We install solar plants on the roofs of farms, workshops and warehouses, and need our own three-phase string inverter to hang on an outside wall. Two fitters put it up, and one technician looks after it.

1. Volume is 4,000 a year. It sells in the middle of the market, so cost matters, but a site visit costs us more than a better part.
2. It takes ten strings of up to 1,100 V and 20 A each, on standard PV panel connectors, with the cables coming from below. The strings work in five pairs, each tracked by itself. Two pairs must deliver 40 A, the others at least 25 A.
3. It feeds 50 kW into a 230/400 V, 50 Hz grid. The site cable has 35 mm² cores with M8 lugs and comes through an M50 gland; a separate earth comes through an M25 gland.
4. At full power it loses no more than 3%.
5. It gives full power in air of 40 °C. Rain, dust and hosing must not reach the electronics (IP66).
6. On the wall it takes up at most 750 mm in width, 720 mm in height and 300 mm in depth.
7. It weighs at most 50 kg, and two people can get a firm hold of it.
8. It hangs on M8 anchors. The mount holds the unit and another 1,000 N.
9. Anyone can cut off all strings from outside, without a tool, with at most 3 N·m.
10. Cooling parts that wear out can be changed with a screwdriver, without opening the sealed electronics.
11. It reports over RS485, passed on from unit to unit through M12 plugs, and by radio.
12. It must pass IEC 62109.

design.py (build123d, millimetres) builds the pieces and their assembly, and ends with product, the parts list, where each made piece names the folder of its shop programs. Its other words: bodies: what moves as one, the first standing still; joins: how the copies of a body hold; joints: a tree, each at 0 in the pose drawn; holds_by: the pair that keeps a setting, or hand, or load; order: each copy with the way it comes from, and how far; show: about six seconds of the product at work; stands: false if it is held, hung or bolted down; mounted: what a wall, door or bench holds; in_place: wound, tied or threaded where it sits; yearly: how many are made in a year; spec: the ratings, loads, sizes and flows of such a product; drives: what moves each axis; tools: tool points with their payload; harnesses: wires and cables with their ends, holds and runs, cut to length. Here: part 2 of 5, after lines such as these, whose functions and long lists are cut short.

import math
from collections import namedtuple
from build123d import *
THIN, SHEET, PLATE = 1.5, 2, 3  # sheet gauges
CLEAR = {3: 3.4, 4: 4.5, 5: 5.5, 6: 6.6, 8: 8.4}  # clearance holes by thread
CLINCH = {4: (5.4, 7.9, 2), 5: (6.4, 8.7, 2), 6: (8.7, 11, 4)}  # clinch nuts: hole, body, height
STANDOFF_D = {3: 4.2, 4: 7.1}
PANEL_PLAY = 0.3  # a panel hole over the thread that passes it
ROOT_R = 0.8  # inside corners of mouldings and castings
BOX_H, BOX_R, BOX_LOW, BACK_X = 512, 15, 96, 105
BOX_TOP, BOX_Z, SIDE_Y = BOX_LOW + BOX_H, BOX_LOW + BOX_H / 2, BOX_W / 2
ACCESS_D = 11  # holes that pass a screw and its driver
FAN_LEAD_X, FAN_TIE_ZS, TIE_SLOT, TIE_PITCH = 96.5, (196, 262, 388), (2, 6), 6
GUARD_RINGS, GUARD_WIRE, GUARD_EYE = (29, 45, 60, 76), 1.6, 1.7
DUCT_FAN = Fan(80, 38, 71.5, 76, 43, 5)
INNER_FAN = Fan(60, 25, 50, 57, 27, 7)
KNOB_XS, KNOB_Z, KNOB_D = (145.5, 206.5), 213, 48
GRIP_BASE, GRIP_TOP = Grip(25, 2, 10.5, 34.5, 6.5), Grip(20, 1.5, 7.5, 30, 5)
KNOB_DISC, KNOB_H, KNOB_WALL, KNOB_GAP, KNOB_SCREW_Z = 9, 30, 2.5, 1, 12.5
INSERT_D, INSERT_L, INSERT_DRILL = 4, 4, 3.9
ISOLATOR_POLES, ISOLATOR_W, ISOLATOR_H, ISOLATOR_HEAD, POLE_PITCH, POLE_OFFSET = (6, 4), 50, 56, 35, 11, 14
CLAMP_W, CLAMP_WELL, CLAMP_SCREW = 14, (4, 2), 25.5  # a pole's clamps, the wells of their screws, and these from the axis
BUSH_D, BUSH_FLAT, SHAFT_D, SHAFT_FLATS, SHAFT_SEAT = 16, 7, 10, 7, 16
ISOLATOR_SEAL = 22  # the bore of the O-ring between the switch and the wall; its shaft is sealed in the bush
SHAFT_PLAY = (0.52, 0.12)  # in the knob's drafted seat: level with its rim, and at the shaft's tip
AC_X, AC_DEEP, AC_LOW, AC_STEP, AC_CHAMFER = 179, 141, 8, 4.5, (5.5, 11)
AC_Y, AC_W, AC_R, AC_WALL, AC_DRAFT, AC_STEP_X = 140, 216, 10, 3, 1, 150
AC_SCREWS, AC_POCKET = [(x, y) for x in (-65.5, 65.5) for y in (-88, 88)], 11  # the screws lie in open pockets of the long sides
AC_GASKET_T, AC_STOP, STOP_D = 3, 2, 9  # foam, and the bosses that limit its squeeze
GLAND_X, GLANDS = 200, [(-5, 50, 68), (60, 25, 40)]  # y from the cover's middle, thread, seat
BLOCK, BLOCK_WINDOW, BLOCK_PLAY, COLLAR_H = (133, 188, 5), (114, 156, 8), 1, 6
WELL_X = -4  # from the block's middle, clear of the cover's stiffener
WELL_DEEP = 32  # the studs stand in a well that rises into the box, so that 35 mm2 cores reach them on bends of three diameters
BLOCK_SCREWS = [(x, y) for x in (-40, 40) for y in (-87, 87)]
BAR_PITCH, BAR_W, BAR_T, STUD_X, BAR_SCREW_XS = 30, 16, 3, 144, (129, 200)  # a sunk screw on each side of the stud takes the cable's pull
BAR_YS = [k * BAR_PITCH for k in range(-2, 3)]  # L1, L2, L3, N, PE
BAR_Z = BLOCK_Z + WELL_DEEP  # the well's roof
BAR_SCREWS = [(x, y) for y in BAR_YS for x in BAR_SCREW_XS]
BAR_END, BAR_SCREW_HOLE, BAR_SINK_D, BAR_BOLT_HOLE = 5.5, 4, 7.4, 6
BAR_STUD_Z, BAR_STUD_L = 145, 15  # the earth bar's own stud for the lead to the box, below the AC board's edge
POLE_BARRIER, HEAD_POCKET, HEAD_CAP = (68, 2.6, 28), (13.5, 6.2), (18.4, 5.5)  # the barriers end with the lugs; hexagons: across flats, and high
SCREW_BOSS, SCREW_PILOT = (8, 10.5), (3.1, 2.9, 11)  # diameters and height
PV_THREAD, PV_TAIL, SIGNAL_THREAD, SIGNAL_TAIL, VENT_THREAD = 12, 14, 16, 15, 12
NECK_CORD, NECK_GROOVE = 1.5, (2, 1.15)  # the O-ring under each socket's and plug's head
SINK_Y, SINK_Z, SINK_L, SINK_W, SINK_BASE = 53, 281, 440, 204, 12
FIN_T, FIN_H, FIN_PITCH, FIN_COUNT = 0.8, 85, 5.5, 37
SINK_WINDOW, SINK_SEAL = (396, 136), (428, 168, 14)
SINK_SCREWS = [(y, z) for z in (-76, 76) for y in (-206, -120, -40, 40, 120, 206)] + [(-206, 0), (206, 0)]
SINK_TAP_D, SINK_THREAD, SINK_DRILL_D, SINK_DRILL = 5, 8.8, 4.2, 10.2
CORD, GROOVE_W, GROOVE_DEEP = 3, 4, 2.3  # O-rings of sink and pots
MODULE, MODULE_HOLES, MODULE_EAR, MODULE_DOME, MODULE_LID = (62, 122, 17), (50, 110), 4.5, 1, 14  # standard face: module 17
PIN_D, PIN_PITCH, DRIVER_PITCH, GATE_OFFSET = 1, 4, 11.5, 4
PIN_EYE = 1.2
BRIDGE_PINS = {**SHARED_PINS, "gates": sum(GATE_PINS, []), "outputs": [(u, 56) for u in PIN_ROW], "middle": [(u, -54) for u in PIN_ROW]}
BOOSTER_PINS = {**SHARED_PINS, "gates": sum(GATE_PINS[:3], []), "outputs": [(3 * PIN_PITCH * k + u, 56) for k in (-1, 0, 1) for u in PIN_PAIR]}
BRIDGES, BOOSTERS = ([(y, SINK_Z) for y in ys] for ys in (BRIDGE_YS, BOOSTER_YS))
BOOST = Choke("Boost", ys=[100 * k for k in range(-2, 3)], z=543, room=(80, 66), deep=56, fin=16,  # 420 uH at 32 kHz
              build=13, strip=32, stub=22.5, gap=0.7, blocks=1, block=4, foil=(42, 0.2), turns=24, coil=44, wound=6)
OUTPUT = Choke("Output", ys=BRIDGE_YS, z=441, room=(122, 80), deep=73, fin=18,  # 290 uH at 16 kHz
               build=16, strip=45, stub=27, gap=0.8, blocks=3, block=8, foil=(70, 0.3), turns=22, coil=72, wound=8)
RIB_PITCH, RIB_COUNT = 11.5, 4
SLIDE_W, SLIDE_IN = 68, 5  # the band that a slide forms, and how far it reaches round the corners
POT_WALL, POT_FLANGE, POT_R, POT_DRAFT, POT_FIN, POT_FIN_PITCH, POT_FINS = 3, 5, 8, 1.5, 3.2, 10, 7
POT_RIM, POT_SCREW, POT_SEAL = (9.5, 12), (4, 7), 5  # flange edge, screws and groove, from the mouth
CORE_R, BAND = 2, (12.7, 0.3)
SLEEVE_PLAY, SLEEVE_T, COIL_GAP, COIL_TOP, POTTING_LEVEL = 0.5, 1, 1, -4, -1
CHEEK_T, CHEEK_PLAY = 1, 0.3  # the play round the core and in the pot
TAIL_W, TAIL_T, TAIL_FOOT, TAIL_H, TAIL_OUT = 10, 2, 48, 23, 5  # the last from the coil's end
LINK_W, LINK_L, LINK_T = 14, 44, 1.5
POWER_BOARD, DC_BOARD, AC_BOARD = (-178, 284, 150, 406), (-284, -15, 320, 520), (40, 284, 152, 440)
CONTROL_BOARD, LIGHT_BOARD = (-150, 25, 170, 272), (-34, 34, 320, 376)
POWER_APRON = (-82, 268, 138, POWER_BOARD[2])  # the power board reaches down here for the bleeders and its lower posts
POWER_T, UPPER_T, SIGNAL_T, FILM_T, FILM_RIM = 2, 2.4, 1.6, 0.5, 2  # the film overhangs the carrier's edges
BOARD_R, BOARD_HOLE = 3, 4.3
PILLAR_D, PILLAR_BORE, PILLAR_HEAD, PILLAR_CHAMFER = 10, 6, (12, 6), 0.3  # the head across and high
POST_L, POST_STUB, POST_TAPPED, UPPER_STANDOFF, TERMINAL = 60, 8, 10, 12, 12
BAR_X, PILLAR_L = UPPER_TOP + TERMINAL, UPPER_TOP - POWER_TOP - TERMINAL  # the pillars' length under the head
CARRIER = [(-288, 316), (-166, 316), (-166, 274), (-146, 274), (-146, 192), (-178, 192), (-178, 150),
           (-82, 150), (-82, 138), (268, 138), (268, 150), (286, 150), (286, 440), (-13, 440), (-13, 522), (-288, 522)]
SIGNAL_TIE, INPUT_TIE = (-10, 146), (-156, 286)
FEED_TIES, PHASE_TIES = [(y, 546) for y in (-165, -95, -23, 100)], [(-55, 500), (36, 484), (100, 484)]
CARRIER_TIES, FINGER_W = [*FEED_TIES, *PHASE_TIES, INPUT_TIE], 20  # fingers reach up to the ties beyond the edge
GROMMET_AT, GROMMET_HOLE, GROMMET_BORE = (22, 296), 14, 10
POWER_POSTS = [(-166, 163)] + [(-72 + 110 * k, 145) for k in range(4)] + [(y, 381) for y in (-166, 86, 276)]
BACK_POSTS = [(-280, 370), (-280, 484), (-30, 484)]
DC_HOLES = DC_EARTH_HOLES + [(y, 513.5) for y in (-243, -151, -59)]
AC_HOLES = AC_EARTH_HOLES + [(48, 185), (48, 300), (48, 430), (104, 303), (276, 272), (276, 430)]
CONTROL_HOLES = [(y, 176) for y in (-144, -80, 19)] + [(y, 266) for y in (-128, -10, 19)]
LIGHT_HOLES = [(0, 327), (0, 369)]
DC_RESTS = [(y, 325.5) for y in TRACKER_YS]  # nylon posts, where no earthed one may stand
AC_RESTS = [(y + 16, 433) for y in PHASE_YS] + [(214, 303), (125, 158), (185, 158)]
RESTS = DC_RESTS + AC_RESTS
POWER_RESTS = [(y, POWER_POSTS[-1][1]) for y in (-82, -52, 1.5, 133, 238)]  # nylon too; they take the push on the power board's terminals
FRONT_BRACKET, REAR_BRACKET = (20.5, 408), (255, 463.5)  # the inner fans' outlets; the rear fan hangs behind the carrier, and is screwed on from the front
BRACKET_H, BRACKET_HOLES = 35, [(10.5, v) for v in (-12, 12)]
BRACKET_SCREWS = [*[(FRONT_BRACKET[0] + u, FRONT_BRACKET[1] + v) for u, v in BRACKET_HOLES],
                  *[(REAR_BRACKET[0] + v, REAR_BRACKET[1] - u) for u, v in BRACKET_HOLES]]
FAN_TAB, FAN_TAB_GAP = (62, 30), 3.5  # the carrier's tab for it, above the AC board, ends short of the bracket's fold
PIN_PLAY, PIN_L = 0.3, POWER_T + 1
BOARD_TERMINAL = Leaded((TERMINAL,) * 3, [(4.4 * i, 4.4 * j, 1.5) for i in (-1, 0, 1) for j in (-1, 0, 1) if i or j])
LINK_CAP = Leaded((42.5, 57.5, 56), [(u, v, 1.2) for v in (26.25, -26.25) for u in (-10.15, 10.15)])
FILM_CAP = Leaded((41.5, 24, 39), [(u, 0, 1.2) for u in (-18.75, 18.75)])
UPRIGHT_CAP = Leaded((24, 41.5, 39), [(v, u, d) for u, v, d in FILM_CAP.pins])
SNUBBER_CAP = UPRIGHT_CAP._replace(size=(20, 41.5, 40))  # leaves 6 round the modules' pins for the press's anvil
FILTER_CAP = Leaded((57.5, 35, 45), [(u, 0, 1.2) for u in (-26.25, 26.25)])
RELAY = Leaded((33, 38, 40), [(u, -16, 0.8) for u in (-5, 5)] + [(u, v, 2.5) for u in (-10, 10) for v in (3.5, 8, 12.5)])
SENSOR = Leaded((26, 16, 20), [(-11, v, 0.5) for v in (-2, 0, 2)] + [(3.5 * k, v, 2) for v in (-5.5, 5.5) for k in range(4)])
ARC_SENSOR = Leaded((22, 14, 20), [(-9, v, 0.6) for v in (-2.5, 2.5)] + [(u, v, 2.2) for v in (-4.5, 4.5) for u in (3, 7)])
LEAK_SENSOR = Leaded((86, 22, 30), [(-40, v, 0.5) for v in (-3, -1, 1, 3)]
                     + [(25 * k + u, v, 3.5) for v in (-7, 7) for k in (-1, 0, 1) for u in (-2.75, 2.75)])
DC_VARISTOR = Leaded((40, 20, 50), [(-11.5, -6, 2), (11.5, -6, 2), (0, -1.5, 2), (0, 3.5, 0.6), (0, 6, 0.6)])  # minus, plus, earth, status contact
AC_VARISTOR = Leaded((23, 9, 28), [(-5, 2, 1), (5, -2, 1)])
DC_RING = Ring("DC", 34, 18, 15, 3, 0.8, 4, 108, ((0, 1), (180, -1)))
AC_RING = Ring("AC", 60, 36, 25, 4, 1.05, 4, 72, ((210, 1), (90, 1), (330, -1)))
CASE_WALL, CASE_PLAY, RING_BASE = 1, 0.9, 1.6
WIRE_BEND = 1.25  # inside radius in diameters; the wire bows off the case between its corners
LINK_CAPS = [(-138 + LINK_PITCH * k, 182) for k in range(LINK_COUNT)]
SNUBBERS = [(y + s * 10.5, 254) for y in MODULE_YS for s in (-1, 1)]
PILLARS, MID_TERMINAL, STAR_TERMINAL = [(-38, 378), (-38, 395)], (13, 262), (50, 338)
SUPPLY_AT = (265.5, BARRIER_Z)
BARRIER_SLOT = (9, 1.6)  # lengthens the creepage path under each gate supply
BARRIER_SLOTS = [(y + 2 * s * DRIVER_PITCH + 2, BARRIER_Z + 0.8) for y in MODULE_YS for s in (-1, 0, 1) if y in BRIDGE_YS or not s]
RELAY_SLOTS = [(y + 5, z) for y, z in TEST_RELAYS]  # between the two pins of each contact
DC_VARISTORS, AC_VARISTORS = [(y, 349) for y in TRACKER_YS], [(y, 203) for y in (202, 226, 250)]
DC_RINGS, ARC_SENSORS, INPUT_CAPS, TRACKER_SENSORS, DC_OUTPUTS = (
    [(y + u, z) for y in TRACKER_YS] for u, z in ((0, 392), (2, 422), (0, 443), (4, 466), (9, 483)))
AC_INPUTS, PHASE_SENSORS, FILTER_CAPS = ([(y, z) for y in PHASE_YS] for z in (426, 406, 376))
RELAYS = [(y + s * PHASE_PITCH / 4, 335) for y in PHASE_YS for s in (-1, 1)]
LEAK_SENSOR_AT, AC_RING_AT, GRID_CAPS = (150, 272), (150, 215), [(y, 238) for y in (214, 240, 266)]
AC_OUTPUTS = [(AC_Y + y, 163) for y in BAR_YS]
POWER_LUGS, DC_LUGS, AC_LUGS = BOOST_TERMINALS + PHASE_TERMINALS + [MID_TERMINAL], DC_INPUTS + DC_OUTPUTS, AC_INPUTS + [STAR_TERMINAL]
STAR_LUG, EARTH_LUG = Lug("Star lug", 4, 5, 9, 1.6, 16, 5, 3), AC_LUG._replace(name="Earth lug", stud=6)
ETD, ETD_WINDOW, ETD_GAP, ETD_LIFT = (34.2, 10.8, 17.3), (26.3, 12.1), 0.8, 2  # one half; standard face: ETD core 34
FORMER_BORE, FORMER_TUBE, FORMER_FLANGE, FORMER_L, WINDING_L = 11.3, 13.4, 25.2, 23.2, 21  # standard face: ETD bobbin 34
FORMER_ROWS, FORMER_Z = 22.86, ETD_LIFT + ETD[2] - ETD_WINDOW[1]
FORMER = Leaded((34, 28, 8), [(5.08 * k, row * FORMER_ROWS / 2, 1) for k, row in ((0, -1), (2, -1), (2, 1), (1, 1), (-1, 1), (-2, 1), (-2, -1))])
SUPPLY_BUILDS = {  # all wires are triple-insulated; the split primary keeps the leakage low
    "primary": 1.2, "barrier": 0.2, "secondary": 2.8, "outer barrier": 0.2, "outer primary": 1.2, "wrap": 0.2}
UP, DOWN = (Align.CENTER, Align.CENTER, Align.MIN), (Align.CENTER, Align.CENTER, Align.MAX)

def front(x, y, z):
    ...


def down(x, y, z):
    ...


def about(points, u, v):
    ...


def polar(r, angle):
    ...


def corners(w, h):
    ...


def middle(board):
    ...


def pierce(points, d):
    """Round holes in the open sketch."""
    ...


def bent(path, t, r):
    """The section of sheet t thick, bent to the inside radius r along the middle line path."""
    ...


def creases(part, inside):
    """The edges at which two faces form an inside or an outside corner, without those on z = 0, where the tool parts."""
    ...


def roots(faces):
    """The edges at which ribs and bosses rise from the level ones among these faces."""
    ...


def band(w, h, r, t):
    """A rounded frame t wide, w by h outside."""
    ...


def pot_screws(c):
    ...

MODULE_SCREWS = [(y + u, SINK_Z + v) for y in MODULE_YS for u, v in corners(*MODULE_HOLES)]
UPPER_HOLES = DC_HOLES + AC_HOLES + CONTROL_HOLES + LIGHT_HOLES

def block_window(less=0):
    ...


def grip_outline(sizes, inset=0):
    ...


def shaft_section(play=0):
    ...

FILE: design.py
def knob_moulding():
    roof, hollow, hub = KNOB_H - KNOB_WALL, KNOB_DISC - KNOB_WALL, SHAFT_FLATS / 2 + KNOB_WALL
    with BuildPart() as grip:
        loft([grip_outline(GRIP_BASE), Plane.XY.offset(KNOB_H) * grip_outline(GRIP_TOP)], ruled=True)
        fillet(creases(grip.part, False), 1.2)
    with BuildPart() as pockets:  # the grip is cored out on both sides of the hub
        loft([grip_outline(GRIP_BASE, KNOB_WALL), Plane.XY.offset(roof) * grip_outline(GRIP_TOP, KNOB_WALL)], ruled=True)
        with BuildSketch(Plane.YZ):
            Polygon((-hub, 0), (hub, 0), (hub + 0.3, KNOB_H), (-hub - 0.3, KNOB_H), align=None)
        extrude(amount=KNOB_D / 2, both=True, mode=Mode.SUBTRACT)
    with BuildPart() as knob:
        with BuildSketch():
            Circle(KNOB_D / 2)
        extrude(amount=KNOB_DISC, taper=2)
        fillet(knob.edges().group_by(Axis.Z)[-1], 2)
        add(grip.part)
        fillet(creases(knob.part, True), ROOT_R)
        with BuildPart():  # the web down the tail
            with BuildSketch(Plane.YZ):
                Polygon((1 - GRIP_BASE.tail, 0), (1 - GRIP_TOP.tail, roof), (1 - GRIP_BASE.tail, roof - 6), (-GRIP_BASE.tail, 0), align=None)
            extrude(amount=KNOB_WALL, both=True)
            with BuildSketch(Plane.XZ):
                Trapezoid(KNOB_WALL, roof, 89, align=(Align.CENTER, Align.MIN))
            extrude(amount=KNOB_D, mode=Mode.INTERSECT)
        fillet(creases(knob.part, True), ROOT_R)
        with BuildPart(mode=Mode.SUBTRACT) as room:  # for the isolator's nut
            with BuildSketch():
                Circle(KNOB_D / 2 - KNOB_WALL)
            extrude(amount=hollow, taper=2)
            fillet(room.edges().group_by(Axis.Z)[-1], ROOT_R)
        add([pocket.fillet(ROOT_R, creases(pocket, False)) for pocket in pockets.solids()], mode=Mode.SUBTRACT)
        loft([shaft_section(SHAFT_PLAY[0]), Plane.XY.offset(hollow + SHAFT_SEAT) * shaft_section(SHAFT_PLAY[1])], ruled=True, mode=Mode.SUBTRACT)
        with BuildPart(mode=Mode.SUBTRACT) as pin:  # the hub is cored on above the shaft's shoulder
            with BuildSketch(Plane.XY.offset(hollow + SHAFT_SEAT)):
                SlotOverall(SHAFT_D - 0.2, SHAFT_FLATS - 2)
            extrude(amount=roof - hollow - SHAFT_SEAT, taper=1)
            fillet(pin.edges().group_by(Axis.Z)[-1], ROOT_R)
    return knob.part


def make_knob():
    with BuildPart() as knob:
        add(knob_moulding())
        with Locations(Location((0, 0, KNOB_SCREW_Z), (0, -90, 0))):  # for the set screw's insert
            Cylinder(INSERT_DRILL / 2, KNOB_D / 2, align=UP, mode=Mode.SUBTRACT)
    return knob.part


# Grid terminals

def screw_pockets(wide):
    with BuildSketch() as pockets:
        with Locations(*[(x + math.copysign(AC_POCKET / 2, x), y) for x, y in AC_SCREWS]):
            SlotCenterToCenter(AC_POCKET, wide)
    return pockets.sketch


def terminal_cover_form(inset):
    """The solid within the terminal cover's outer or inner skin. The rim lies on z = 0."""
    deep, (run, rise) = BOX_LOW - AC_STOP - AC_LOW - inset, AC_CHAMFER
    with BuildPart() as form:
        for short, shallow in ((0, AC_STEP), (AC_STEP_X - AC_X + AC_DEEP / 2, 0)):  # the whole tub, and its deeper front
            with BuildPart() as tub:
                with BuildSketch(-Plane.XY), Locations((short / 2, 0)):
                    RectangleRounded(AC_DEEP - short - 2 * inset, AC_W - 2 * inset, AC_R - inset)
                extrude(amount=deep - shallow, taper=AC_DRAFT)
                floor = tub.faces().sort_by(Axis.Z)[0]
                chamfer(floor.edges(), run - inset / 4, rise - inset / 2, reference=floor)
                lower, upper, _ = tub.edges().filter_by(Plane.XY).group_by(Axis.Z, tol_digits=1)
                fillet(lower + upper if inset else lower, 1.5)
        for y, _, seat in GLANDS:  # sunk seats keep the blanking plugs flush
            with Locations((GLAND_X - AC_X, y, -deep)):
                Cone(seat / 2 + inset + 1, seat / 2 + inset, AC_STEP, align=UP, mode=Mode.SUBTRACT)
            fillet(form.edges(Select.LAST).filter_by(GeomType.CIRCLE), ROOT_R)
        with BuildSketch(-Plane.XY.offset(inset - AC_WALL)):
            add(screw_pockets(AC_POCKET + 2 * inset))
        extrude(amount=deep, taper=-AC_DRAFT, mode=Mode.SUBTRACT)
        fillet(creases(form.part, not inset), ROOT_R)
    return form.part


def make_terminal_cover():
    with BuildPart() as cover:
        add(terminal_cover_form(0))
        add(terminal_cover_form(AC_WALL), mode=Mode.SUBTRACT)
        with Locations(*AC_SCREWS):
            Cylinder(STOP_D / 2 - 0.5, AC_STOP, align=UP)
            fillet(cover.edges(Select.LAST).filter_by(GeomType.CIRCLE).group_by(Axis.Z)[0], ROOT_R)
            Hole(CLEAR[4] / 2)
        for y, thread, _ in GLANDS:  # standard faces: gland holes M50 and M25
            with Locations((GLAND_X - AC_X, y)):
                Hole((thread + PANEL_PLAY) / 2)
    return cover.part


def make_terminal_gasket():  # seals the block and the cover round it
    with BuildPart() as gasket:
        with BuildSketch():
            RectangleRounded(AC_DEEP, AC_W, AC_R)
            add(screw_pockets(STOP_D + 0.5), mode=Mode.SUBTRACT)
            add(block_window(), mode=Mode.SUBTRACT)
            pierce(BLOCK_SCREWS, STOP_D + 0.5)
        extrude(amount=AC_GASKET_T)
    return gasket.part


def well_form(inset):
    """The solid within the outer (inset 0) or inner skin (inset AC_WALL) of the terminal block's well."""
    with BuildPart() as form:
        with BuildSketch():
            add(block_window(BLOCK_PLAY + inset))
        extrude(amount=WELL_DEEP + AC_WALL - inset, taper=AC_DRAFT)
    return form.part


def make_terminal_block():  # its flange lies on z = 0; the well's walls keep it flat on the gasket
    studs, slots = ([(x - AC_X, y) for y in BAR_YS] for x in (STUD_X, BAR_X + BAR_T / 2))
    screws, (length, thick, high) = about(BAR_SCREWS, AC_X, 0), POLE_BARRIER
    roof, top = Plane.XY.offset(WELL_DEEP), Plane.XY.offset(WELL_DEEP + AC_WALL)
    with BuildPart() as pocket:  # it keeps an M8 bolt from turning
        with BuildSketch():
            RegularPolygon(HEAD_POCKET[0] / 2, 6, major_radius=False, rotation=30)
        extrude(amount=HEAD_POCKET[1], taper=1)
        fillet(creases(pocket.part, False), ROOT_R)
    with BuildPart() as room:
        add(well_form(AC_WALL))
        with BuildSketch(roof):  # barriers between the poles, from the rear wall on
            with Locations((WELL_X + BLOCK_PLAY + AC_WALL - BLOCK_WINDOW[0] / 2, 0)), GridLocations(0, BAR_PITCH, 1, len(BAR_YS) - 1):
                SlotOverall(2 * length, thick)
        extrude(amount=-high, taper=0.75, mode=Mode.SUBTRACT)
        fillet(creases(room.part, False), ROOT_R)
    with BuildPart() as block:
        add(well_form(0))
        fillet(block.edges().group_by(Axis.Z)[-1], AC_WALL)
        with BuildSketch():
            RectangleRounded(*BLOCK)
            add(screw_pockets(AC_POCKET + 2 * (AC_WALL + BLOCK_PLAY)), mode=Mode.SUBTRACT)
        extrude(amount=AC_WALL)
        with BuildSketch(top):  # closed caps over bolt heads and screws
            with Locations(*studs):
                RegularPolygon(HEAD_CAP[0] / 2, 6, major_radius=False, rotation=30)
        extrude(amount=HEAD_CAP[1], taper=1)
        with BuildSketch(top):
            with Locations(*screws):
                Circle(SCREW_BOSS[0] / 2)
        extrude(amount=SCREW_BOSS[1], taper=1)
        with BuildSketch(top):  # collars lead the bars into the box
            with Locations(*slots):
                RectangleRounded(BAR_T + 6, BAR_W + 6, 2)
        extrude(amount=COLLAR_H, taper=1)
        fillet(roots(block.faces()), ROOT_R)
        add(room.part, mode=Mode.SUBTRACT)
        with Locations(roof), Locations(*studs):
            add(pocket.part, mode=Mode.SUBTRACT)
        with BuildSketch(roof):
            with Locations(*slots):
                RectangleRounded(BAR_T + 0.8, BAR_W + 1, ROOT_R)
        extrude(amount=AC_WALL + COLLAR_H, taper=0.6, mode=Mode.SUBTRACT)
        with BuildSketch(*[Plane.XZ.offset(y) for y in BAR_YS]):  # room for the bars' bends
            with Locations((BAR_X - AC_X, WELL_DEEP)):
                Polygon((-2.5, 0), (1, 0), (1, 3.5), align=None)
        extrude(amount=BAR_W / 2 + 0.3, both=True, mode=Mode.SUBTRACT)
        with Locations(roof), Locations(*screws):
            Cone(SCREW_PILOT[0] / 2, SCREW_PILOT[1] / 2, SCREW_PILOT[2], align=UP, mode=Mode.SUBTRACT)
        with Locations(*BLOCK_SCREWS):
            Cylinder(STOP_D / 2, AC_WALL + AC_STOP, align=UP)
            Hole(CLEAR[4] / 2)
    return block.part


def grid_bar_blank():
    x, eye = BAR_X + BAR_T / 2 - STUD_X, AC_OUTPUTS[0][1] - BAR_Z
    with BuildPart() as bar:
        with BuildSketch(Plane.XZ):
            add(bent([(BAR_SCREW_XS[0] - BAR_END - STUD_X, -BAR_T / 2), (x, -BAR_T / 2), (x, eye + BAR_W / 2)], BAR_T, BAR_T))
        extrude(amount=BAR_W / 2, both=True)
        Hole(CLEAR[8] / 2)
        with Locations(*[(screw - STUD_X, 0) for screw in BAR_SCREW_XS]):
            Hole(BAR_SCREW_HOLE / 2)
        with Locations(Location((x, 0, eye), (0, 90, 0))):
            Hole(BAR_BOLT_HOLE / 2)
    return bar.part


def make_grid_bar():  # the stud's hole lies on the origin; standard face: stud M8
    with BuildPart() as bar:
        add(grid_bar_blank())
        with Locations(*[down(screw - STUD_X, 0, -BAR_T) for screw in BAR_SCREW_XS]):
            CounterSinkHole(BAR_SCREW_HOLE / 2, BAR_SINK_D / 2, BAR_T, 90)
    return bar.part


def make_earth_bar():  # a grid bar with a hole for a self-clinching stud
    with BuildPart() as bar:
        add(make_grid_bar())
        with Locations(front(BAR_X + BAR_T - STUD_X, 0, BAR_STUD_Z - BAR_Z)):
            Hole(EARTH_LUG.stud / 2)
    return bar.part


def make_minus_pillar():  # its foot lies on z = 0
    """Its head is soldered into the DC board, and a long screw through it presses its foot on a terminal of the power board."""
    with BuildPart() as pillar:
        Cylinder(PILLAR_D / 2, PILLAR_L, align=UP)
        with Locations((0, 0, PILLAR_L)):
            Cylinder(PILLAR_HEAD[0] / 2, PILLAR_HEAD[1], align=UP)
        ends = pillar.edges().filter_by(GeomType.CIRCLE).group_by(Axis.Z)
        chamfer(ends[0] + ends[-1], PILLAR_CHAMFER)
        Hole(PILLAR_BORE / 2)
    return pillar.part


# Heat sink

def sink_holes():
    return SINK_SCREWS + about(MODULE_SCREWS, SINK_Y, SINK_Z)


def groove(w, h, r):
    return band(w + GROOVE_W, h + GROOVE_W, r + GROOVE_W / 2, GROOVE_W)


def make_heat_sink():  # the module face lies on z = 0; standard face: sink 17
    with BuildPart() as sink:
        Box(SINK_L, SINK_W, SINK_BASE, align=DOWN)
        with BuildSketch(Plane.XY.offset(-SINK_BASE)):
            with GridLocations(0, FIN_PITCH, 1, FIN_COUNT):
                Rectangle(SINK_L, FIN_T)
        extrude(amount=-FIN_H)
        extrude(groove(*SINK_SEAL), -GROOVE_DEEP, mode=Mode.SUBTRACT)
        with Locations(*sink_holes()):  # blind M5, so that no water comes in
            Cylinder(SINK_TAP_D / 2, SINK_THREAD, align=DOWN, mode=Mode.SUBTRACT)
            Cylinder(SINK_DRILL_D / 2, SINK_DRILL, align=DOWN, mode=Mode.SUBTRACT)
    return sink.part


# Potted chokes. A pot's mouth lies on z = 0, and the coils' axes run along x

def pot_seal(c):
    return c.room[0] + 2 * POT_SEAL, c.room[1] + 2 * POT_SEAL, POT_R + POT_SEAL


def coil_section(c, build):
    """Width, height and corner radius of what is wound so far out from a core leg."""
    return c.build + 2 * build, c.strip + 2 * build, build + 1


def coil_outside(c):
    """The foil is wound over the sleeve and over the tail that lies on it."""
    w, h, r = coil_section(c, SLEEVE_PLAY + SLEEVE_T + c.wound)
    return w, h + TAIL_T, r


def leg_y(c):
    return (coil_outside(c)[0] + COIL_GAP) / 2


def core_z(c):
    return COIL_TOP - (coil_outside(c)[1] + TAIL_T) / 2


def tail_heel(c, side):
    """Where a tail turns up out of the potting."""
    return -c.coil / 2 - TAIL_OUT, side * leg_y(c), COIL_TOP - c.wound - TAIL_T


def cut_x(c):
    """From the choke's middle to the cut faces of a C-core."""
    return (c.blocks * (c.block + c.gap) + c.gap) / 2


def core_outside(c, over=0):
    return 2 * (cut_x(c) + c.stub + c.build + over), 2 * (leg_y(c) + over) + c.build, CORE_R + c.build + over


def choke_places(c):
    """Where each kind of piece lies in the pot."""
    legs, z, step = (-leg_y(c), leg_y(c)), core_z(c), c.block + c.gap
    return {
        "C-core": [Rot(0, 0, a) * Pos(cut_x(c), 0, z) for a in (180, 0)],
        "core block": [Pos((k - (c.blocks - 1) / 2) * step, y, z) for k in range(c.blocks) for y in legs],
        "gap spacer": [front((k - c.blocks / 2) * step - c.gap / 2, y, z) for k in range(c.blocks + 1) for y in legs],
        "sleeve": [front(0, y, z) for y in legs],
        "coil": [front(0, y, z + TAIL_T / 2) for y in legs],
        "cheek": [front(x, 0, z) for x in (-c.coil / 2 - CHEEK_T, c.coil / 2)],
        "tail": [Pos(*tail_heel(c, side)) for side in (-1, 1)],
        "link": [Pos(0, 0, COIL_TOP)],
        "band": [Pos(0, 0, z)],
        "pot": [Location()],
    }


def pot(c):
    (w, h), reach = c.room, SLIDE_IN + POT_RIM[0] - 0.5
    upright = c is BOOST  # the top fan blows along the output chokes' fins, and past the baffle up through these
    with BuildPart() as room:
        with BuildSketch(-Plane.XY):
            RectangleRounded(w, h, POT_R)
        extrude(amount=c.deep, taper=POT_DRAFT)
        fillet(room.edges().group_by(Axis.Z)[0], 1.5)
    with BuildPart() as shell:
        with BuildSketch(-Plane.XY):
            RectangleRounded(w + 2 * POT_WALL, h + 2 * POT_WALL, POT_R + POT_WALL)
        extrude(amount=c.deep + POT_WALL, taper=POT_DRAFT)
        with BuildSketch(-Plane.XY):
            RectangleRounded(w + 2 * POT_RIM[0], h + 2 * POT_RIM[1], 5)
        extrude(amount=POT_FLANGE, taper=2)
        with BuildSketch(-Plane.XY.offset(-c.deep - POT_WALL)):
            with GridLocations(POT_FIN_PITCH, POT_FIN_PITCH, *((POT_FINS, 1) if upright else (1, POT_FINS))):
                SlotOverall(h if upright else w - 2, POT_FIN, rotation=90 * upright)
        extrude(amount=c.fin, taper=POT_DRAFT)
        fillet(roots(shell.faces()), ROOT_R)
        if upright:
            for s in (-1, 1):  # end ribs, formed by slides
                with BuildSketch(Plane((s * (w / 2 - SLIDE_IN), 0, 0), (0, s, 0), (s, 0, 0))):
                    with Locations(*[(0, k * RIB_PITCH - c.deep) for k in range(RIB_COUNT)]):
                        SlotOverall(h, POT_FIN + 0.6)
                extrude(amount=reach, taper=2)
            fillet(creases(shell.part, True), ROOT_R)
            for s in (-1, 1):  # the slides' draft on the flange
                with BuildSketch(Plane((s * (w / 2 - SLIDE_IN), 0, -POT_FLANGE), (s, 0, 0), (0, -s, 0))):
                    Polygon((0, 0), (0, -0.6), (reach, 0), align=None)
                extrude(amount=SLIDE_W / 2, both=True)
        add(room.part, mode=Mode.SUBTRACT)
        with BuildPart(mode=Mode.SUBTRACT) as seat:
            extrude(groove(*pot_seal(c)), -GROOVE_DEEP)
            fillet(seat.edges().group_by(Axis.Z)[0], 0.6)
        with Locations(*pot_screws(c)):
            Hole(CLEAR[4] / 2, POT_FLANGE)
    return shell.part


def c_core(c):
    with BuildPart() as core:
        with BuildSketch():
            with Locations((-cut_x(c), 0)):
                add(band(*core_outside(c), c.build))
            split(bisect_by=Plane.YZ)
        extrude(amount=c.strip / 2, both=True)
    return core.part


def gap_spacer(c):
    with BuildPart() as spacer:
        Box(c.build, c.strip, c.gap, align=UP)
    return spacer.part


def core_band(c):
    with BuildPart() as strap:
        extrude(band(*core_outside(c, BAND[1]), BAND[1]), BAND[0] / 2, both=True)
    return strap.part


def sleeve(c):
    with BuildPart() as tube:
        extrude(band(*coil_section(c, SLEEVE_PLAY + SLEEVE_T), SLEEVE_T), c.coil / 2, both=True)
    return tube.part


def coil(c):
    with BuildPart() as winding:
        extrude(band(*coil_outside(c), c.wound), c.coil / 2, both=True)
    return winding.part


def cheek(c):
    """An end plate: it centres the core's legs in the coils, stands on the pot's floor and spans it, so that the coils stay 3 from the metal."""
    wide = c.room[1] - 2 * c.deep * math.tan(math.radians(POT_DRAFT)) - CHEEK_PLAY
    with BuildPart() as plate:
        with BuildSketch():
            with Locations((0, -c.deep - core_z(c))):
                RectangleRounded(wide, c.deep + COIL_TOP, 3, align=(Align.CENTER, Align.MIN))
            with GridLocations(2 * leg_y(c), 0, 2, 1):
                Rectangle(c.build + CHEEK_PLAY, c.strip + CHEEK_PLAY, mode=Mode.SUBTRACT)
                Rectangle(TAIL_W + CHEEK_PLAY, c.deep, align=(Align.CENTER, Align.MIN), mode=Mode.SUBTRACT)
        extrude(amount=CHEEK_T)
    return plate.part


def potting(c):
    places = choke_places(c)
    shapes = {"cheek": cheek(c), "tail": make_coil_tail(), "link": make_coil_link(), "band": core_band(c)}
    inside = [place * shape for kind, shape in shapes.items() for place in places[kind]]
    with BuildPart() as resin:
        with BuildSketch(-Plane.XY):
            RectangleRounded(*c.room, POT_R)
        extrude(amount=c.deep, taper=POT_DRAFT)
        fillet(resin.edges().group_by(Axis.Z)[0], 1.5)
        split(bisect_by=Plane.XY.offset(POTTING_LEVEL), keep=Keep.BOTTOM)
        with BuildSketch(*[Plane(place) for place in places["coil"]]):
            RectangleRounded(*coil_outside(c))
        extrude(amount=c.coil / 2 + CHEEK_T, both=True, mode=Mode.SUBTRACT)
        with BuildSketch(Plane.XY.offset(core_z(c))):
            add(band(*core_outside(c), c.build))
        extrude(amount=c.strip / 2, both=True, mode=Mode.SUBTRACT)
        add(inside, mode=Mode.SUBTRACT)
    return resin.part


def core_block(c):
    with BuildPart() as block:
        Box(c.block, c.build, c.strip)
    return block.part


def make_coil_tail():  # welded across the foil's inner end, so that it touches the first turn only
    with BuildPart() as tail:
        with BuildSketch(Plane.XZ):
            add(bent([(TAIL_FOOT, TAIL_T / 2), (0, TAIL_T / 2), (0, TAIL_H)], TAIL_T, TAIL_T))
        extrude(amount=TAIL_W / 2, both=True)
    return tail.part


def make_coil_link():  # joins the outer ends of a choke's two foils, and so puts its coils in series
    with BuildPart() as link:
        with BuildSketch():
            RectangleRounded(LINK_W, LINK_L, 1.5)
        extrude(amount=LINK_T)
    return link.part


def make_boost_pot():
    return pot(BOOST)


def make_boost_c_core():
    return c_core(BOOST)


def make_boost_core_block():
    return core_block(BOOST)


def make_boost_gap_spacer():
    return gap_spacer(BOOST)


def make_boost_sleeve():
    return sleeve(BOOST)


def make_boost_coil():
    return coil(BOOST)


def make_boost_cheek():
    return cheek(BOOST)


def make_boost_potting():
    return potting(BOOST)


def make_output_pot():
    return pot(OUTPUT)


def make_output_c_core():
    return c_core(OUTPUT)


def make_output_core_block():
    return core_block(OUTPUT)


def make_output_gap_spacer():
    return gap_spacer(OUTPUT)


def make_output_sleeve():
    return sleeve(OUTPUT)


def make_output_coil():
    return coil(OUTPUT)


def make_output_cheek():
    return cheek(OUTPUT)


def make_output_potting():
    return potting(OUTPUT)


# Boards and what carries them

def pin_holes(pins, places, play=PIN_PLAY):
    return [(y + u, z + v, d + play) for y, z in places for u, v, d in pins]


def holes(places, d):
    return [(y, z, d) for y, z in places]


def module_pins(groups):
    return holes(sum(groups.values(), []), PIN_D)


def ring_pins(ring):
    """Both ends of each winding go on down into the board."""
    return [(*polar((ring.outside + ring.wire) / 2 + ring.bow, angle + s * ring.span / 2), ring.wire) for angle, _ in ring.windings for s in (-1, 1)]


def board_corners(board, apron=None):
    """Anticlockwise, and round the apron on its lower edge if it has one."""
    y0, y1, z0, z1 = board
    step = [(apron[0], z0), (apron[0], apron[2]), (apron[1], apron[2]), (apron[1], z0)] if apron else []
    return [(y0, z0), *step, (y1, z0), (y1, z1), (y0, z1)]


def bare_board(board, t, *drills, apron=None, slots=()):
    """drills: lists of holes as y, z, diameter. The board's middle lies on the origin."""
    y0, z0 = middle(board)
    with BuildPart() as pcb:
        with BuildSketch() as outline:
            Polygon(*about(board_corners(board, apron), y0, z0), align=None)
            fillet(outline.vertices(), BOARD_R)
            for size in sorted({d for _, _, d in sum(drills, [])}):
                pierce([(y - y0, z - z0) for y, z, d in sum(drills, []) if d == size], size)
            for place in about(slots, y0, z0):
                with Locations(place):
                    SlotOverall(*BARRIER_SLOT, mode=Mode.SUBTRACT)
        extrude(amount=t)
    return pcb.part


def make_power_board():  # boost stages, link, bridge, gate drivers, insulation test and the 24 V supply
    return bare_board(POWER_BOARD, POWER_T, holes(POWER_POSTS + POWER_RESTS, BOARD_HOLE), holes(MODULE_SCREWS, ACCESS_D),
                      pin_holes(module_pins(BRIDGE_PINS), BRIDGES, 0), pin_holes(module_pins(BOOSTER_PINS), BOOSTERS, 0),
                      pin_holes(LINK_CAP.pins, LINK_CAPS), pin_holes(SNUBBER_CAP.pins, SNUBBERS),
                      pin_holes(BOARD_TERMINAL.pins, POWER_LUGS + PILLARS), pin_holes(FORMER.pins, [SUPPLY_AT]),
                      apron=POWER_APRON, slots=BARRIER_SLOTS + RELAY_SLOTS)


def make_dc_board():  # surge protection, filters, tracker current and arc sensing
    return bare_board(DC_BOARD, UPPER_T, holes(DC_HOLES + DC_RESTS, BOARD_HOLE), holes(PILLARS, PILLAR_D + PIN_PLAY),
                      pin_holes(BOARD_TERMINAL.pins, DC_LUGS), pin_holes(DC_VARISTOR.pins, DC_VARISTORS), pin_holes(ring_pins(DC_RING), DC_RINGS),
                      pin_holes(ARC_SENSOR.pins, ARC_SENSORS), pin_holes(FILM_CAP.pins, INPUT_CAPS), pin_holes(SENSOR.pins, TRACKER_SENSORS))


def make_ac_board():  # filter, grid relays, current and leakage sensing
    return bare_board(AC_BOARD, UPPER_T, holes(AC_HOLES + AC_RESTS, BOARD_HOLE), pin_holes(BOARD_TERMINAL.pins, AC_LUGS + AC_OUTPUTS),
                      pin_holes(SENSOR.pins, PHASE_SENSORS), pin_holes(FILTER_CAP.pins, FILTER_CAPS), pin_holes(RELAY.pins, RELAYS),
                      pin_holes(LEAK_SENSOR.pins, [LEAK_SENSOR_AT]), pin_holes(ring_pins(AC_RING), [AC_RING_AT]),
                      pin_holes(UPRIGHT_CAP.pins, GRID_CAPS), pin_holes(AC_VARISTOR.pins, AC_VARISTORS))


def make_control_board():  # controller, supervisor, fan outputs and isolated RS485
    return bare_board(CONTROL_BOARD, SIGNAL_T, holes(CONTROL_HOLES, BOARD_HOLE))


def make_light_board():
    return bare_board(LIGHT_BOARD, SIGNAL_T, holes(LIGHT_HOLES, BOARD_HOLE))


def supply_winding(layer):
    bore = FORMER_TUBE + 2 * sum([*SUPPLY_BUILDS.values()][:[*SUPPLY_BUILDS].index(layer)])
    with BuildPart() as winding:
        with BuildSketch():
            Circle(bore / 2 + SUPPLY_BUILDS[layer])
            Circle(bore / 2, mode=Mode.SUBTRACT)
        extrude(amount=WINDING_L / 2, both=True)
    return winding.part


def make_supply_primary():
    return supply_winding("primary")


def make_supply_barrier():
    return supply_winding("barrier")


def make_supply_secondary():
    return supply_winding("secondary")


def make_supply_outer_barrier():
    return supply_winding("outer barrier")


def make_supply_outer_primary():
    return supply_winding("outer primary")


def make_supply_wrap():
    return supply_winding("wrap")


def ring_z(ring):
    """From the board to the core's middle; the last bend of the wire ends on the board."""
    return (WIRE_BEND + 1) * ring.wire + ring.bow + ring.high / 2


def ring_core(ring):
    with BuildPart() as core:
        with BuildSketch():
            Circle(ring.outside / 2 - CASE_WALL - CASE_PLAY)
            Circle(ring.bore / 2 + CASE_WALL + CASE_PLAY, mode=Mode.SUBTRACT)
        extrude(amount=ring.high / 2 - CASE_WALL, both=True)
    return core.part


def ring_case(ring):
    """One of two like troughs, whose rims meet on z = 0."""
    wide, deep = (ring.outside - ring.bore) / 2, ring.high / 2
    with BuildPart() as case:
        for wall, r, mode in ((0, ring.wire / 2, Mode.ADD), (CASE_WALL, ROOT_R, Mode.SUBTRACT)):
            with BuildSketch(Plane.XZ) as section:
                with Locations(((ring.bore + wide) / 2, 0)):
                    Trapezoid(wide - 2 * wall, deep - wall, 89.4, align=(Align.CENTER, Align.MIN))
                fillet(section.vertices().group_by(Axis.Y)[-1], r)
            revolve(axis=Axis.Z, mode=mode)
    return case.part

def ring_winding(ring, hand):
    """The wire rises outside the core and comes down through the bore; the turns lie in a bed of varnish."""
    wide, clear, bed = (ring.outside - ring.bore) / 2, ring.wire + 2 * ring.bow, ring.bow + ring.wire / 4
    outer, inner = (ring.outside + clear) / 2, (ring.bore - clear) / 2
    low, high = (ring_z(ring) + s * (ring.high + clear) / 2 for s in (-1, 1))
    outside = [polar(outer, hand * ring.span * (k / ring.turns - 0.5)) for k in range(ring.turns + 1)]
    inside = [polar(inner, hand * ring.span * ((k + 0.5) / ring.turns - 0.5)) for k in range(ring.turns)]
    turns = [(*place, z) for a, b, c in zip(outside, inside, outside[1:]) for place, z in ((a, high), (b, high), (b, low), (c, low))]
    way, r = [Vector(point) for point in ((*outside[0], -PIN_L), *turns, (*outside[-1], -PIN_L))], (WIRE_BEND + 0.5) * ring.wire
    with BuildPart() as winding:
        with BuildLine():
            here = way[0]
            for corner, after in zip(way[1:], way[2:]):  # all corners are square
                straight = Line(here, corner - r * (corner - here).normalized())
                here = TangentArc(straight @ 1, corner + r * (after - corner).normalized(), tangent=straight % 1) @ 1
            Line(here, way[-1])
        with BuildSketch(Plane(way[0])):
            Circle(ring.wire / 2)
        sweep()
        with BuildSketch(Plane.XZ.rotated((0, 0, -ring.span / 2))), Locations(((outer + inner) / 2, ring_z(ring))):
            add(band(wide + 2 * bed, ring.high + 2 * bed, ring.wire / 2 + bed, bed))
        revolve(axis=Axis.Z, revolution_arc=ring.span)
    return winding.part


def ring_base(ring):
    """Its vanes keep the windings apart, and carry the core on their shoulders."""
    seat = ring_z(ring) - ring.high / 2
    with BuildPart() as base:
        for angle, _ in ring.windings:
            with BuildSketch(Plane.YZ.rotated((0, 0, angle + 180 / len(ring.windings)))):
                Trapezoid(RING_BASE, ring_z(ring) + ring.high / 2, 89.4, align=(Align.CENTER, Align.MIN))
            extrude(amount=ring.bore)
        with BuildSketch(Plane.XZ):
            Rectangle(ring.bore / 2, ring.bore * 2, align=Align.MIN)
            Polygon((0, 0), (ring.outside / 2, 0), (ring.outside / 2 - 1, seat), (0, seat), align=None)
        revolve(axis=Axis.Z, mode=Mode.INTERSECT)
        with BuildSketch():
            Circle(ring.outside / 2 + ring.bow + ring.wire)
            for u, v, _ in ring_pins(ring):
                with Locations((u, v)):
                    SlotCenterToCenter(ring.wire, ring.wire + 1, rotation=math.degrees(math.atan2(v, u)), mode=Mode.SUBTRACT)
        extrude(amount=RING_BASE)
        fillet(creases(base.part, True), ROOT_R)
    return base.part


def make_dc_filter_core():
    return ring_core(DC_RING)


def make_dc_filter_case():
    return ring_case(DC_RING)


def make_dc_filter_winding():
    return ring_winding(DC_RING, 1)


def make_dc_counter_winding():  # of the other hand, as it is fed from its other end
    return ring_winding(DC_RING, -1)


def make_dc_filter_base():
    return ring_base(DC_RING)


def make_ac_filter_core():
    return ring_core(AC_RING)


def make_ac_filter_case():
    return ring_case(AC_RING)


def make_ac_filter_winding():
    return ring_winding(AC_RING, 1)


def make_ac_counter_winding():  # of the other hand, as it is fed from its other end
    return ring_winding(AC_RING, -1)


def make_ac_filter_base():
    return ring_base(AC_RING)


def carrier_outline(rim, pillar_gap, fan_tab=False):
    """About the box's middle and rim larger all round, with the ties' slots and a window that keeps pillar_gap clear of the live pillars."""
    (y, low), (_, high) = PILLARS
    with BuildSketch() as outline:
        Polygon(*about(CARRIER, 0, BOX_Z), align=None)
        for u, v in FEED_TIES + PHASE_TIES:
            with Locations((u, 0)):
                Rectangle(FINGER_W, v - BOX_Z + FINGER_W / 2, align=(Align.CENTER, Align.MIN))
        if fan_tab:
            with Locations((REAR_BRACKET[0], REAR_BRACKET[1] - FAN_TAB_GAP - BOX_Z)):
                Rectangle(*FAN_TAB, align=(Align.CENTER, Align.MAX))
        if rim:
            offset(amount=rim, kind=Kind.INTERSECTION)
        fillet(outline.vertices(), 4)
        with Locations((0, -BOX_Z)):
            with Locations((y, (low + high) / 2)):
                SlotCenterToCenter(high - low, TERMINAL + 2 * pillar_gap, rotation=90, mode=Mode.SUBTRACT)
            with Locations(*CARRIER_TIES), GridLocations(0, TIE_PITCH, 1, 2):
                Rectangle(*TIE_SLOT, rotation=90, mode=Mode.SUBTRACT)
            with Locations(SIGNAL_TIE), GridLocations(TIE_PITCH, 0, 2, 1):
                Rectangle(*TIE_SLOT, mode=Mode.SUBTRACT)
    return outline.sketch


def make_carrier_plate():  # also screens the upper boards from the bridge
    with BuildPart() as carrier:
        with BuildSketch():
            add(carrier_outline(0, 12, fan_tab=True))
            with Locations((0, -BOX_Z)):
                pierce(POWER_POSTS + BACK_POSTS, CLEAR[4])
                pierce(UPPER_HOLES + RESTS, STANDOFF_D[4])
                pierce(BRACKET_SCREWS, CLINCH[4][0])
                pierce([GROMMET_AT], GROMMET_HOLE)
        extrude(amount=SHEET)
    return carrier.part


def make_insulating_film():
    y, z = FRONT_BRACKET
    with BuildPart() as film:
        with BuildSketch():
            add(carrier_outline(FILM_RIM, 3))
            with Locations((0, -BOX_Z)):
                pierce(POWER_POSTS + BACK_POSTS + UPPER_HOLES + RESTS, 9)
                pierce([GROMMET_AT], GROMMET_HOLE + 6)
                with Locations((y + 9, z + 5)):
                    RectangleRounded(21, INNER_FAN.side + 14, 2, mode=Mode.SUBTRACT)
        extrude(amount=FILM_T)
    return film.part


def make_fan_bracket():  # the foot lies on z = 0, the fan against x = 0
    f = INNER_FAN
    with BuildPart() as bracket:
        with BuildSketch(Plane.XZ):
            add(bent([(18, THIN / 2), (THIN / 2, THIN / 2), (THIN / 2, BRACKET_H + f.side / 2 + 1)], THIN, THIN))
        extrude(amount=f.side / 2 + 1, both=True)
        with Locations(*BRACKET_HOLES):
            Hole(CLEAR[4] / 2)
        with BuildSketch(Plane.YZ):
            with Locations((0, BRACKET_H)):
                Circle(f.bore / 2 - 1)
                with Locations(*corners(f.pitch, f.pitch)):
                    Circle(CLEAR[4] / 2)
        extrude(amount=THIN, mode=Mode.SUBTRACT)
    return bracket.part


# Bought units

def make_fan_frame(f):
    """The outlet, with the struts, lies on z = 0; air flows toward -z."""
    with BuildPart() as frame:
        with BuildSketch(Plane.XY, Plane.XY.offset(f.deep - 4)):
            RectangleRounded(f.side, f.side, (f.side - f.pitch) / 2)
        extrude(amount=4)
        with BuildSketch():
            Circle(f.side / 2 - 0.2)
            for angle in (45, -45):  # ribs round the screws
                SlotCenterToCenter(f.pitch * math.sqrt(2), 7, rotation=angle)
        extrude(amount=f.deep)
        Hole(f.bore / 2)
        with BuildSketch():
            Circle(f.hub / 2)
            Rectangle(f.bore + 1, 4)
            Rectangle(4, f.bore + 1)
        extrude(amount=4)
        with Locations(*corners(f.pitch, f.pitch)):
            Hole(CLEAR[4] / 2)
    return frame.part


def make_fan_rotor(f):
    low, high, tip = 4.4, f.deep - 1, f.bore / 2 - 1
    with BuildPart() as blade:
        for r, sweep in ((f.hub / 4, 2.4 * f.hub / 4 / f.blades), (tip, 3.4 * tip / f.blades)):
            rise = (high - low) / 2 - 3
            with BuildSketch(Plane((r, 0, (low + high) / 2), (0, 1, 0), (1, 0, 0))):
                Polygon((-sweep - 0.8, -rise), (-sweep + 0.8, -rise), (sweep + 0.8, rise), (sweep - 0.8, rise), align=None)
        loft()
        Cylinder(tip, high, align=UP, mode=Mode.INTERSECT)
    with BuildPart() as rotor:
        with Locations((0, 0, low)):
            Cylinder(f.hub / 2, high - low, align=UP)
        fillet(rotor.edges().group_by(Axis.Z)[-1], 2)
        with PolarLocations(0, f.blades):
            add(blade.part)
    return rotor.part


def make_finger_guard():
    r, reach, eye = GUARD_WIRE / 2, DUCT_FAN.pitch / math.sqrt(2), CLEAR[4] / 2
    with BuildPart() as guard:
        for angle, lift in ((45, 0), (-45, 0.1)):
            with Locations(Rot(0, 0, angle) * Location((0, 0, r + lift), (0, 90, 0))):
                Cylinder(r - 0.1, 2 * (reach - eye - r))
        with BuildSketch():
            with Locations(*corners(DUCT_FAN.pitch, DUCT_FAN.pitch)):
                Circle(eye + GUARD_WIRE)
                Circle(eye, mode=Mode.SUBTRACT)
        extrude(amount=GUARD_EYE)
        with Locations((0, 0, 2.4 * r)):
            for d in GUARD_RINGS:
                Torus(d / 2, r)
    return guard.part


def pole_depth(k):
    return ISOLATOR_HEAD + (k + 0.5) * POLE_PITCH


def make_isolator_body(poles):
    """It bears on the inside of the wall at z = 0. Each pole has a clamp below and above, to the left and right in turn; all their screws face the cover."""
    with BuildPart() as body:
        with BuildSketch():
            RectangleRounded(ISOLATOR_W, ISOLATOR_W, 5)
        extrude(amount=-ISOLATOR_HEAD + 0.5)
        Box(ISOLATOR_W - 4, ISOLATOR_W - 6, ISOLATOR_HEAD + poles * POLE_PITCH + 2, align=DOWN)
        for k in range(poles):
            with Locations((0, 0, -pole_depth(k))):
                Box(ISOLATOR_W, ISOLATOR_W - 4, POLE_PITCH - 1)
                with Locations((POLE_OFFSET * (1 if k % 2 else -1), 0)):
                    Box(CLAMP_W, ISOLATOR_H, POLE_PITCH - 1)
                    with Locations(*[front(CLAMP_W / 2, s * CLAMP_SCREW, 0) for s in (-1, 1)]):
                        Cylinder(CLAMP_WELL[0] / 2, CLAMP_WELL[1], align=DOWN, mode=Mode.SUBTRACT)
        with BuildSketch():  # the O-ring's groove
            Circle(ISOLATOR_SEAL / 2 + NECK_GROOVE[0])
            Circle(ISOLATOR_SEAL / 2, mode=Mode.SUBTRACT)
        extrude(amount=-NECK_GROOVE[1], mode=Mode.SUBTRACT)
        with BuildSketch():  # the bush, M16 x 1.5
            Circle(BUSH_D / 2)
            with Locations((0, BUSH_FLAT + BUSH_D / 2)):
                Rectangle(BUSH_D, BUSH_D, mode=Mode.SUBTRACT)
        extrude(amount=SHEET + 6)
        with Locations((0, 0, -10)):
            Cylinder(SHAFT_D / 2 + 0.05, 20, align=UP, mode=Mode.SUBTRACT)
    return body.part


def make_isolator_shaft():
    with BuildPart() as shaft:
        with Locations((0, 0, -10)):
            Cylinder(SHAFT_D / 2, 10 + SHEET + 6.5, align=UP)
        extrude(shaft_section(), SHEET + KNOB_GAP + KNOB_DISC - KNOB_WALL + SHAFT_SEAT)
        chamfer(shaft.edges().group_by(Axis.Z)[-1], 0.6)
    return shaft.part


def turned(*profile):
    """A solid of revolution about z through the points (r, z)."""
    with BuildPart() as body:
        with BuildSketch(Plane.XZ):
            Polygon(*profile, align=None)
        revolve(axis=Axis.Z)
    return body.part


def neck(d):
    """Along a thread up to its head, and round the groove in the head's face."""
    wide, deep = NECK_GROOVE
    return (d / 2, deep), (d / 2 + wide, deep), (d / 2 + wide, 0)


def make_pv_minus_socket():  # standard face: PV female; it seats on z = 0, its shoulder is 4 higher
    with BuildPart() as socket:
        add(turned((0, -PV_TAIL), (6, -PV_TAIL), *neck(PV_THREAD), (9.4, 0), (9.4, 4),
                   (4.6, 4), (4.6, 8.5), (4, 8.5), (4, 26.5), (2.05, 26.5), (2.05, 6), (0, 6)))
        with GridLocations(15.4, 0, 2, 1):  # latch arms
            Box(1.6, 4, 20, align=UP)
        with Locations((0, 0, 18.5)), GridLocations(17.4, 0, 2, 1):
            Box(1, 4, 3)
    return socket.part


def make_pv_plus_socket():  # standard face: PV male
    return turned((0, -PV_TAIL), (6, -PV_TAIL), *neck(PV_THREAD), (9.4, 0), (9.4, 10), (6, 10), (6, 30),
                  (4.85, 30), (4.85, 25), (4.05, 25), (4.05, 7), (2, 7), (2, 16.5), (0, 16.5))


def make_signal_socket():  # M12 x 1 circular socket, front mount
    return turned((0, -SIGNAL_TAIL), (8, -SIGNAL_TAIL), *neck(SIGNAL_THREAD), (11, 0), (11, 4), (6, 4), (6, -5), (4.2, -5), (4.2, 3.5), (0, 3.5))


def make_socket_cap():
    return turned((4.4, -7), (6, -7), (6, 0), (8, 0), (8, 6), (7, 7), (0, 7), (0, 0), (4.4, 0))


def make_bus_terminator():
    return turned((4.4, -7), (6, -7), (6, 0), (7.5, 0), (7.5, 10), (6.5, 11), (6, 21), (5, 22), (0, 22), (0, 0), (4.4, 0))


def make_radio_stick():
    return turned((4.4, -7), (6, -7), (6, 0), (10, 0), (10, 12), (14, 15), (14, 68), (11, 72), (0, 72), (0, 0), (4.4, 0))


def make_plug(thread, head, high, length):
    """A blanking plug or vent whose head bears on z = 0."""
    r = thread / 2
    with BuildPart() as plug:
        add(turned((r - 3, -length), (r, -length), *neck(thread), (head / 2, 0), (head / 2, high - 1), (head / 2 - 1, high), (0, high), (0, 0), (r - 3, 0)))
        with Locations((0, 0, high)):
            Box(head / 2, 2.5, 3, mode=Mode.SUBTRACT)
    return plug.part


def make_power_module(pins):
    w, h, high = MODULE
    with BuildPart() as module:
        with BuildSketch():
            RectangleRounded(w, h, 4)
            pierce(corners(*MODULE_HOLES), CLEAR[5])
        extrude(amount=high)
        with BuildSketch(Plane.XY.offset(MODULE_EAR)):
            with Locations(*corners(w, h)):
                RectangleRounded(25, 25, 6)
        extrude(amount=high, mode=Mode.SUBTRACT)
        with BuildSketch(Plane.XY.offset(MODULE_LID)):  # the lid lies sunk in the frame
            RectangleRounded(w - 4, h - 30, 2)
            RectangleRounded(w - 29, h - 4, 2)
        extrude(amount=high, mode=Mode.SUBTRACT)
        with Locations(*[(u, v, MODULE_LID) for u, v in corners(w - 8, h - 32)]):  # domes carry the board
            Cylinder(2.5, high + MODULE_DOME - MODULE_LID, align=UP)
        with Locations(*[(u, v, MODULE_LID) for u, v in sum(pins.values(), [])]):
            Cylinder(PIN_D / 2, high + MODULE_DOME - MODULE_LID + PIN_L, align=UP)
            with Locations((0, 0, high + MODULE_DOME - MODULE_LID)):
                Cylinder(PIN_EYE / 2, POWER_T, align=UP)
    return module.part


def solder_pins(pins, reach=0):
    """Pins through the board under z = 0, on the open part; they reach so far up into it."""
    for u, v, d in pins:
        with Locations((u, v, reach)):
            Cylinder(d / 2, PIN_L + reach, align=DOWN)


def make_cased_part(part):
    with BuildPart() as case:
        Box(*part.size, align=UP)
        chamfer(case.edges().group_by(Axis.Z)[-1], 1)
        solder_pins(part.pins)
    return case.part


def make_varistor(part):
    d, thick, high = part.size
    with BuildPart() as varistor:
        with BuildSketch(Plane.XZ):
            with Locations((0, high - d / 2)):
                Circle(d / 2)
        extrude(amount=thick / 2, both=True)
        fillet(varistor.edges().filter_by(GeomType.CIRCLE), 1.2)
        with Locations(*[(u, v) for u, v, _ in part.pins]):  # the coat runs down the leads
            Cylinder(1.1, high / 2, align=UP)
        solder_pins(part.pins)
    return varistor.part


def make_board_terminal():
    with BuildPart() as terminal:
        Box(*BOARD_TERMINAL.size, align=UP)
        Hole(2.5)
        solder_pins(BOARD_TERMINAL.pins)
    return terminal.part


def make_supply_core():
    """One half; its legs end on z = 0, the middle one half the air gap short."""
    with BuildPart() as core:
        Box(*ETD, align=UP)
        Cylinder(ETD_WINDOW[0] / 2, ETD_WINDOW[1], align=UP, mode=Mode.SUBTRACT)
        with Locations((0, 0, ETD_GAP / 2)):
            Cylinder(ETD[1] / 2 - 0.05, ETD_WINDOW[1], align=UP)
    return core.part


def make_supply_former():
    w, h, high = FORMER.size
    with BuildPart() as former:
        with Locations((0, 0, FORMER_Z + FORMER_L / 2)):
            Cylinder(FORMER_FLANGE / 2, FORMER_L)
            Cylinder(FORMER_FLANGE / 2, WINDING_L, mode=Mode.SUBTRACT)
            Cylinder(FORMER_TUBE / 2, FORMER_L)
        Hole(FORMER_BORE / 2)
        with GridLocations(0, FORMER_ROWS, 1, 2):  # pin rails
            Box(w, h - FORMER_ROWS, high, align=UP)
        solder_pins(FORMER.pins)
    return former.part


def make_grommet():
    """Its groove takes the sheet from z = 0 up; the tapered lip snaps through the hole."""
    bore, neck, lip = GROMMET_BORE / 2, GROMMET_HOLE / 2, 2
    return turned((bore, -lip), (neck - 0.5, -lip), (neck + 0.6, 0), (neck, 0), (neck, SHEET),
                  (neck + lip, SHEET), (neck + lip, SHEET + lip), (bore, SHEET + lip))


def make_lug(lug):
    """The palm lies on z = 0, and the wire leaves toward +x."""
    barrel = Plane((lug.reach, 0, lug.tube / 2), z_dir=(-1, 0, 0))
    with BuildPart() as body:
        with BuildSketch():
            Circle(lug.wide / 2)
            Rectangle(lug.wide / 2, lug.wide, align=(Align.MIN, Align.CENTER))
            Polygon((lug.wide / 2, -lug.wide / 2), (0.8 * lug.reach, 0), (lug.wide / 2, lug.wide / 2), align=None)
            pierce([(0, 0)], lug.stud + PANEL_PLAY)
        extrude(amount=lug.t)
        with BuildSketch(barrel):
            Circle(lug.tube / 2 - 0.05)
        extrude(amount=lug.reach - lug.wide / 2 - lug.t)
        with BuildSketch(Plane.XZ), Locations((lug.wide / 2 + lug.t, lug.t)):  # where the tube is pressed flat
            Polygon((0, 0), (lug.tube, lug.tube), (0, lug.tube), align=None)
        extrude(amount=lug.tube, both=True, mode=Mode.SUBTRACT)
        with BuildSketch(barrel):
            Circle(lug.bore / 2)
        extrude(amount=0.4 * lug.reach, mode=Mode.SUBTRACT)
    return body.part
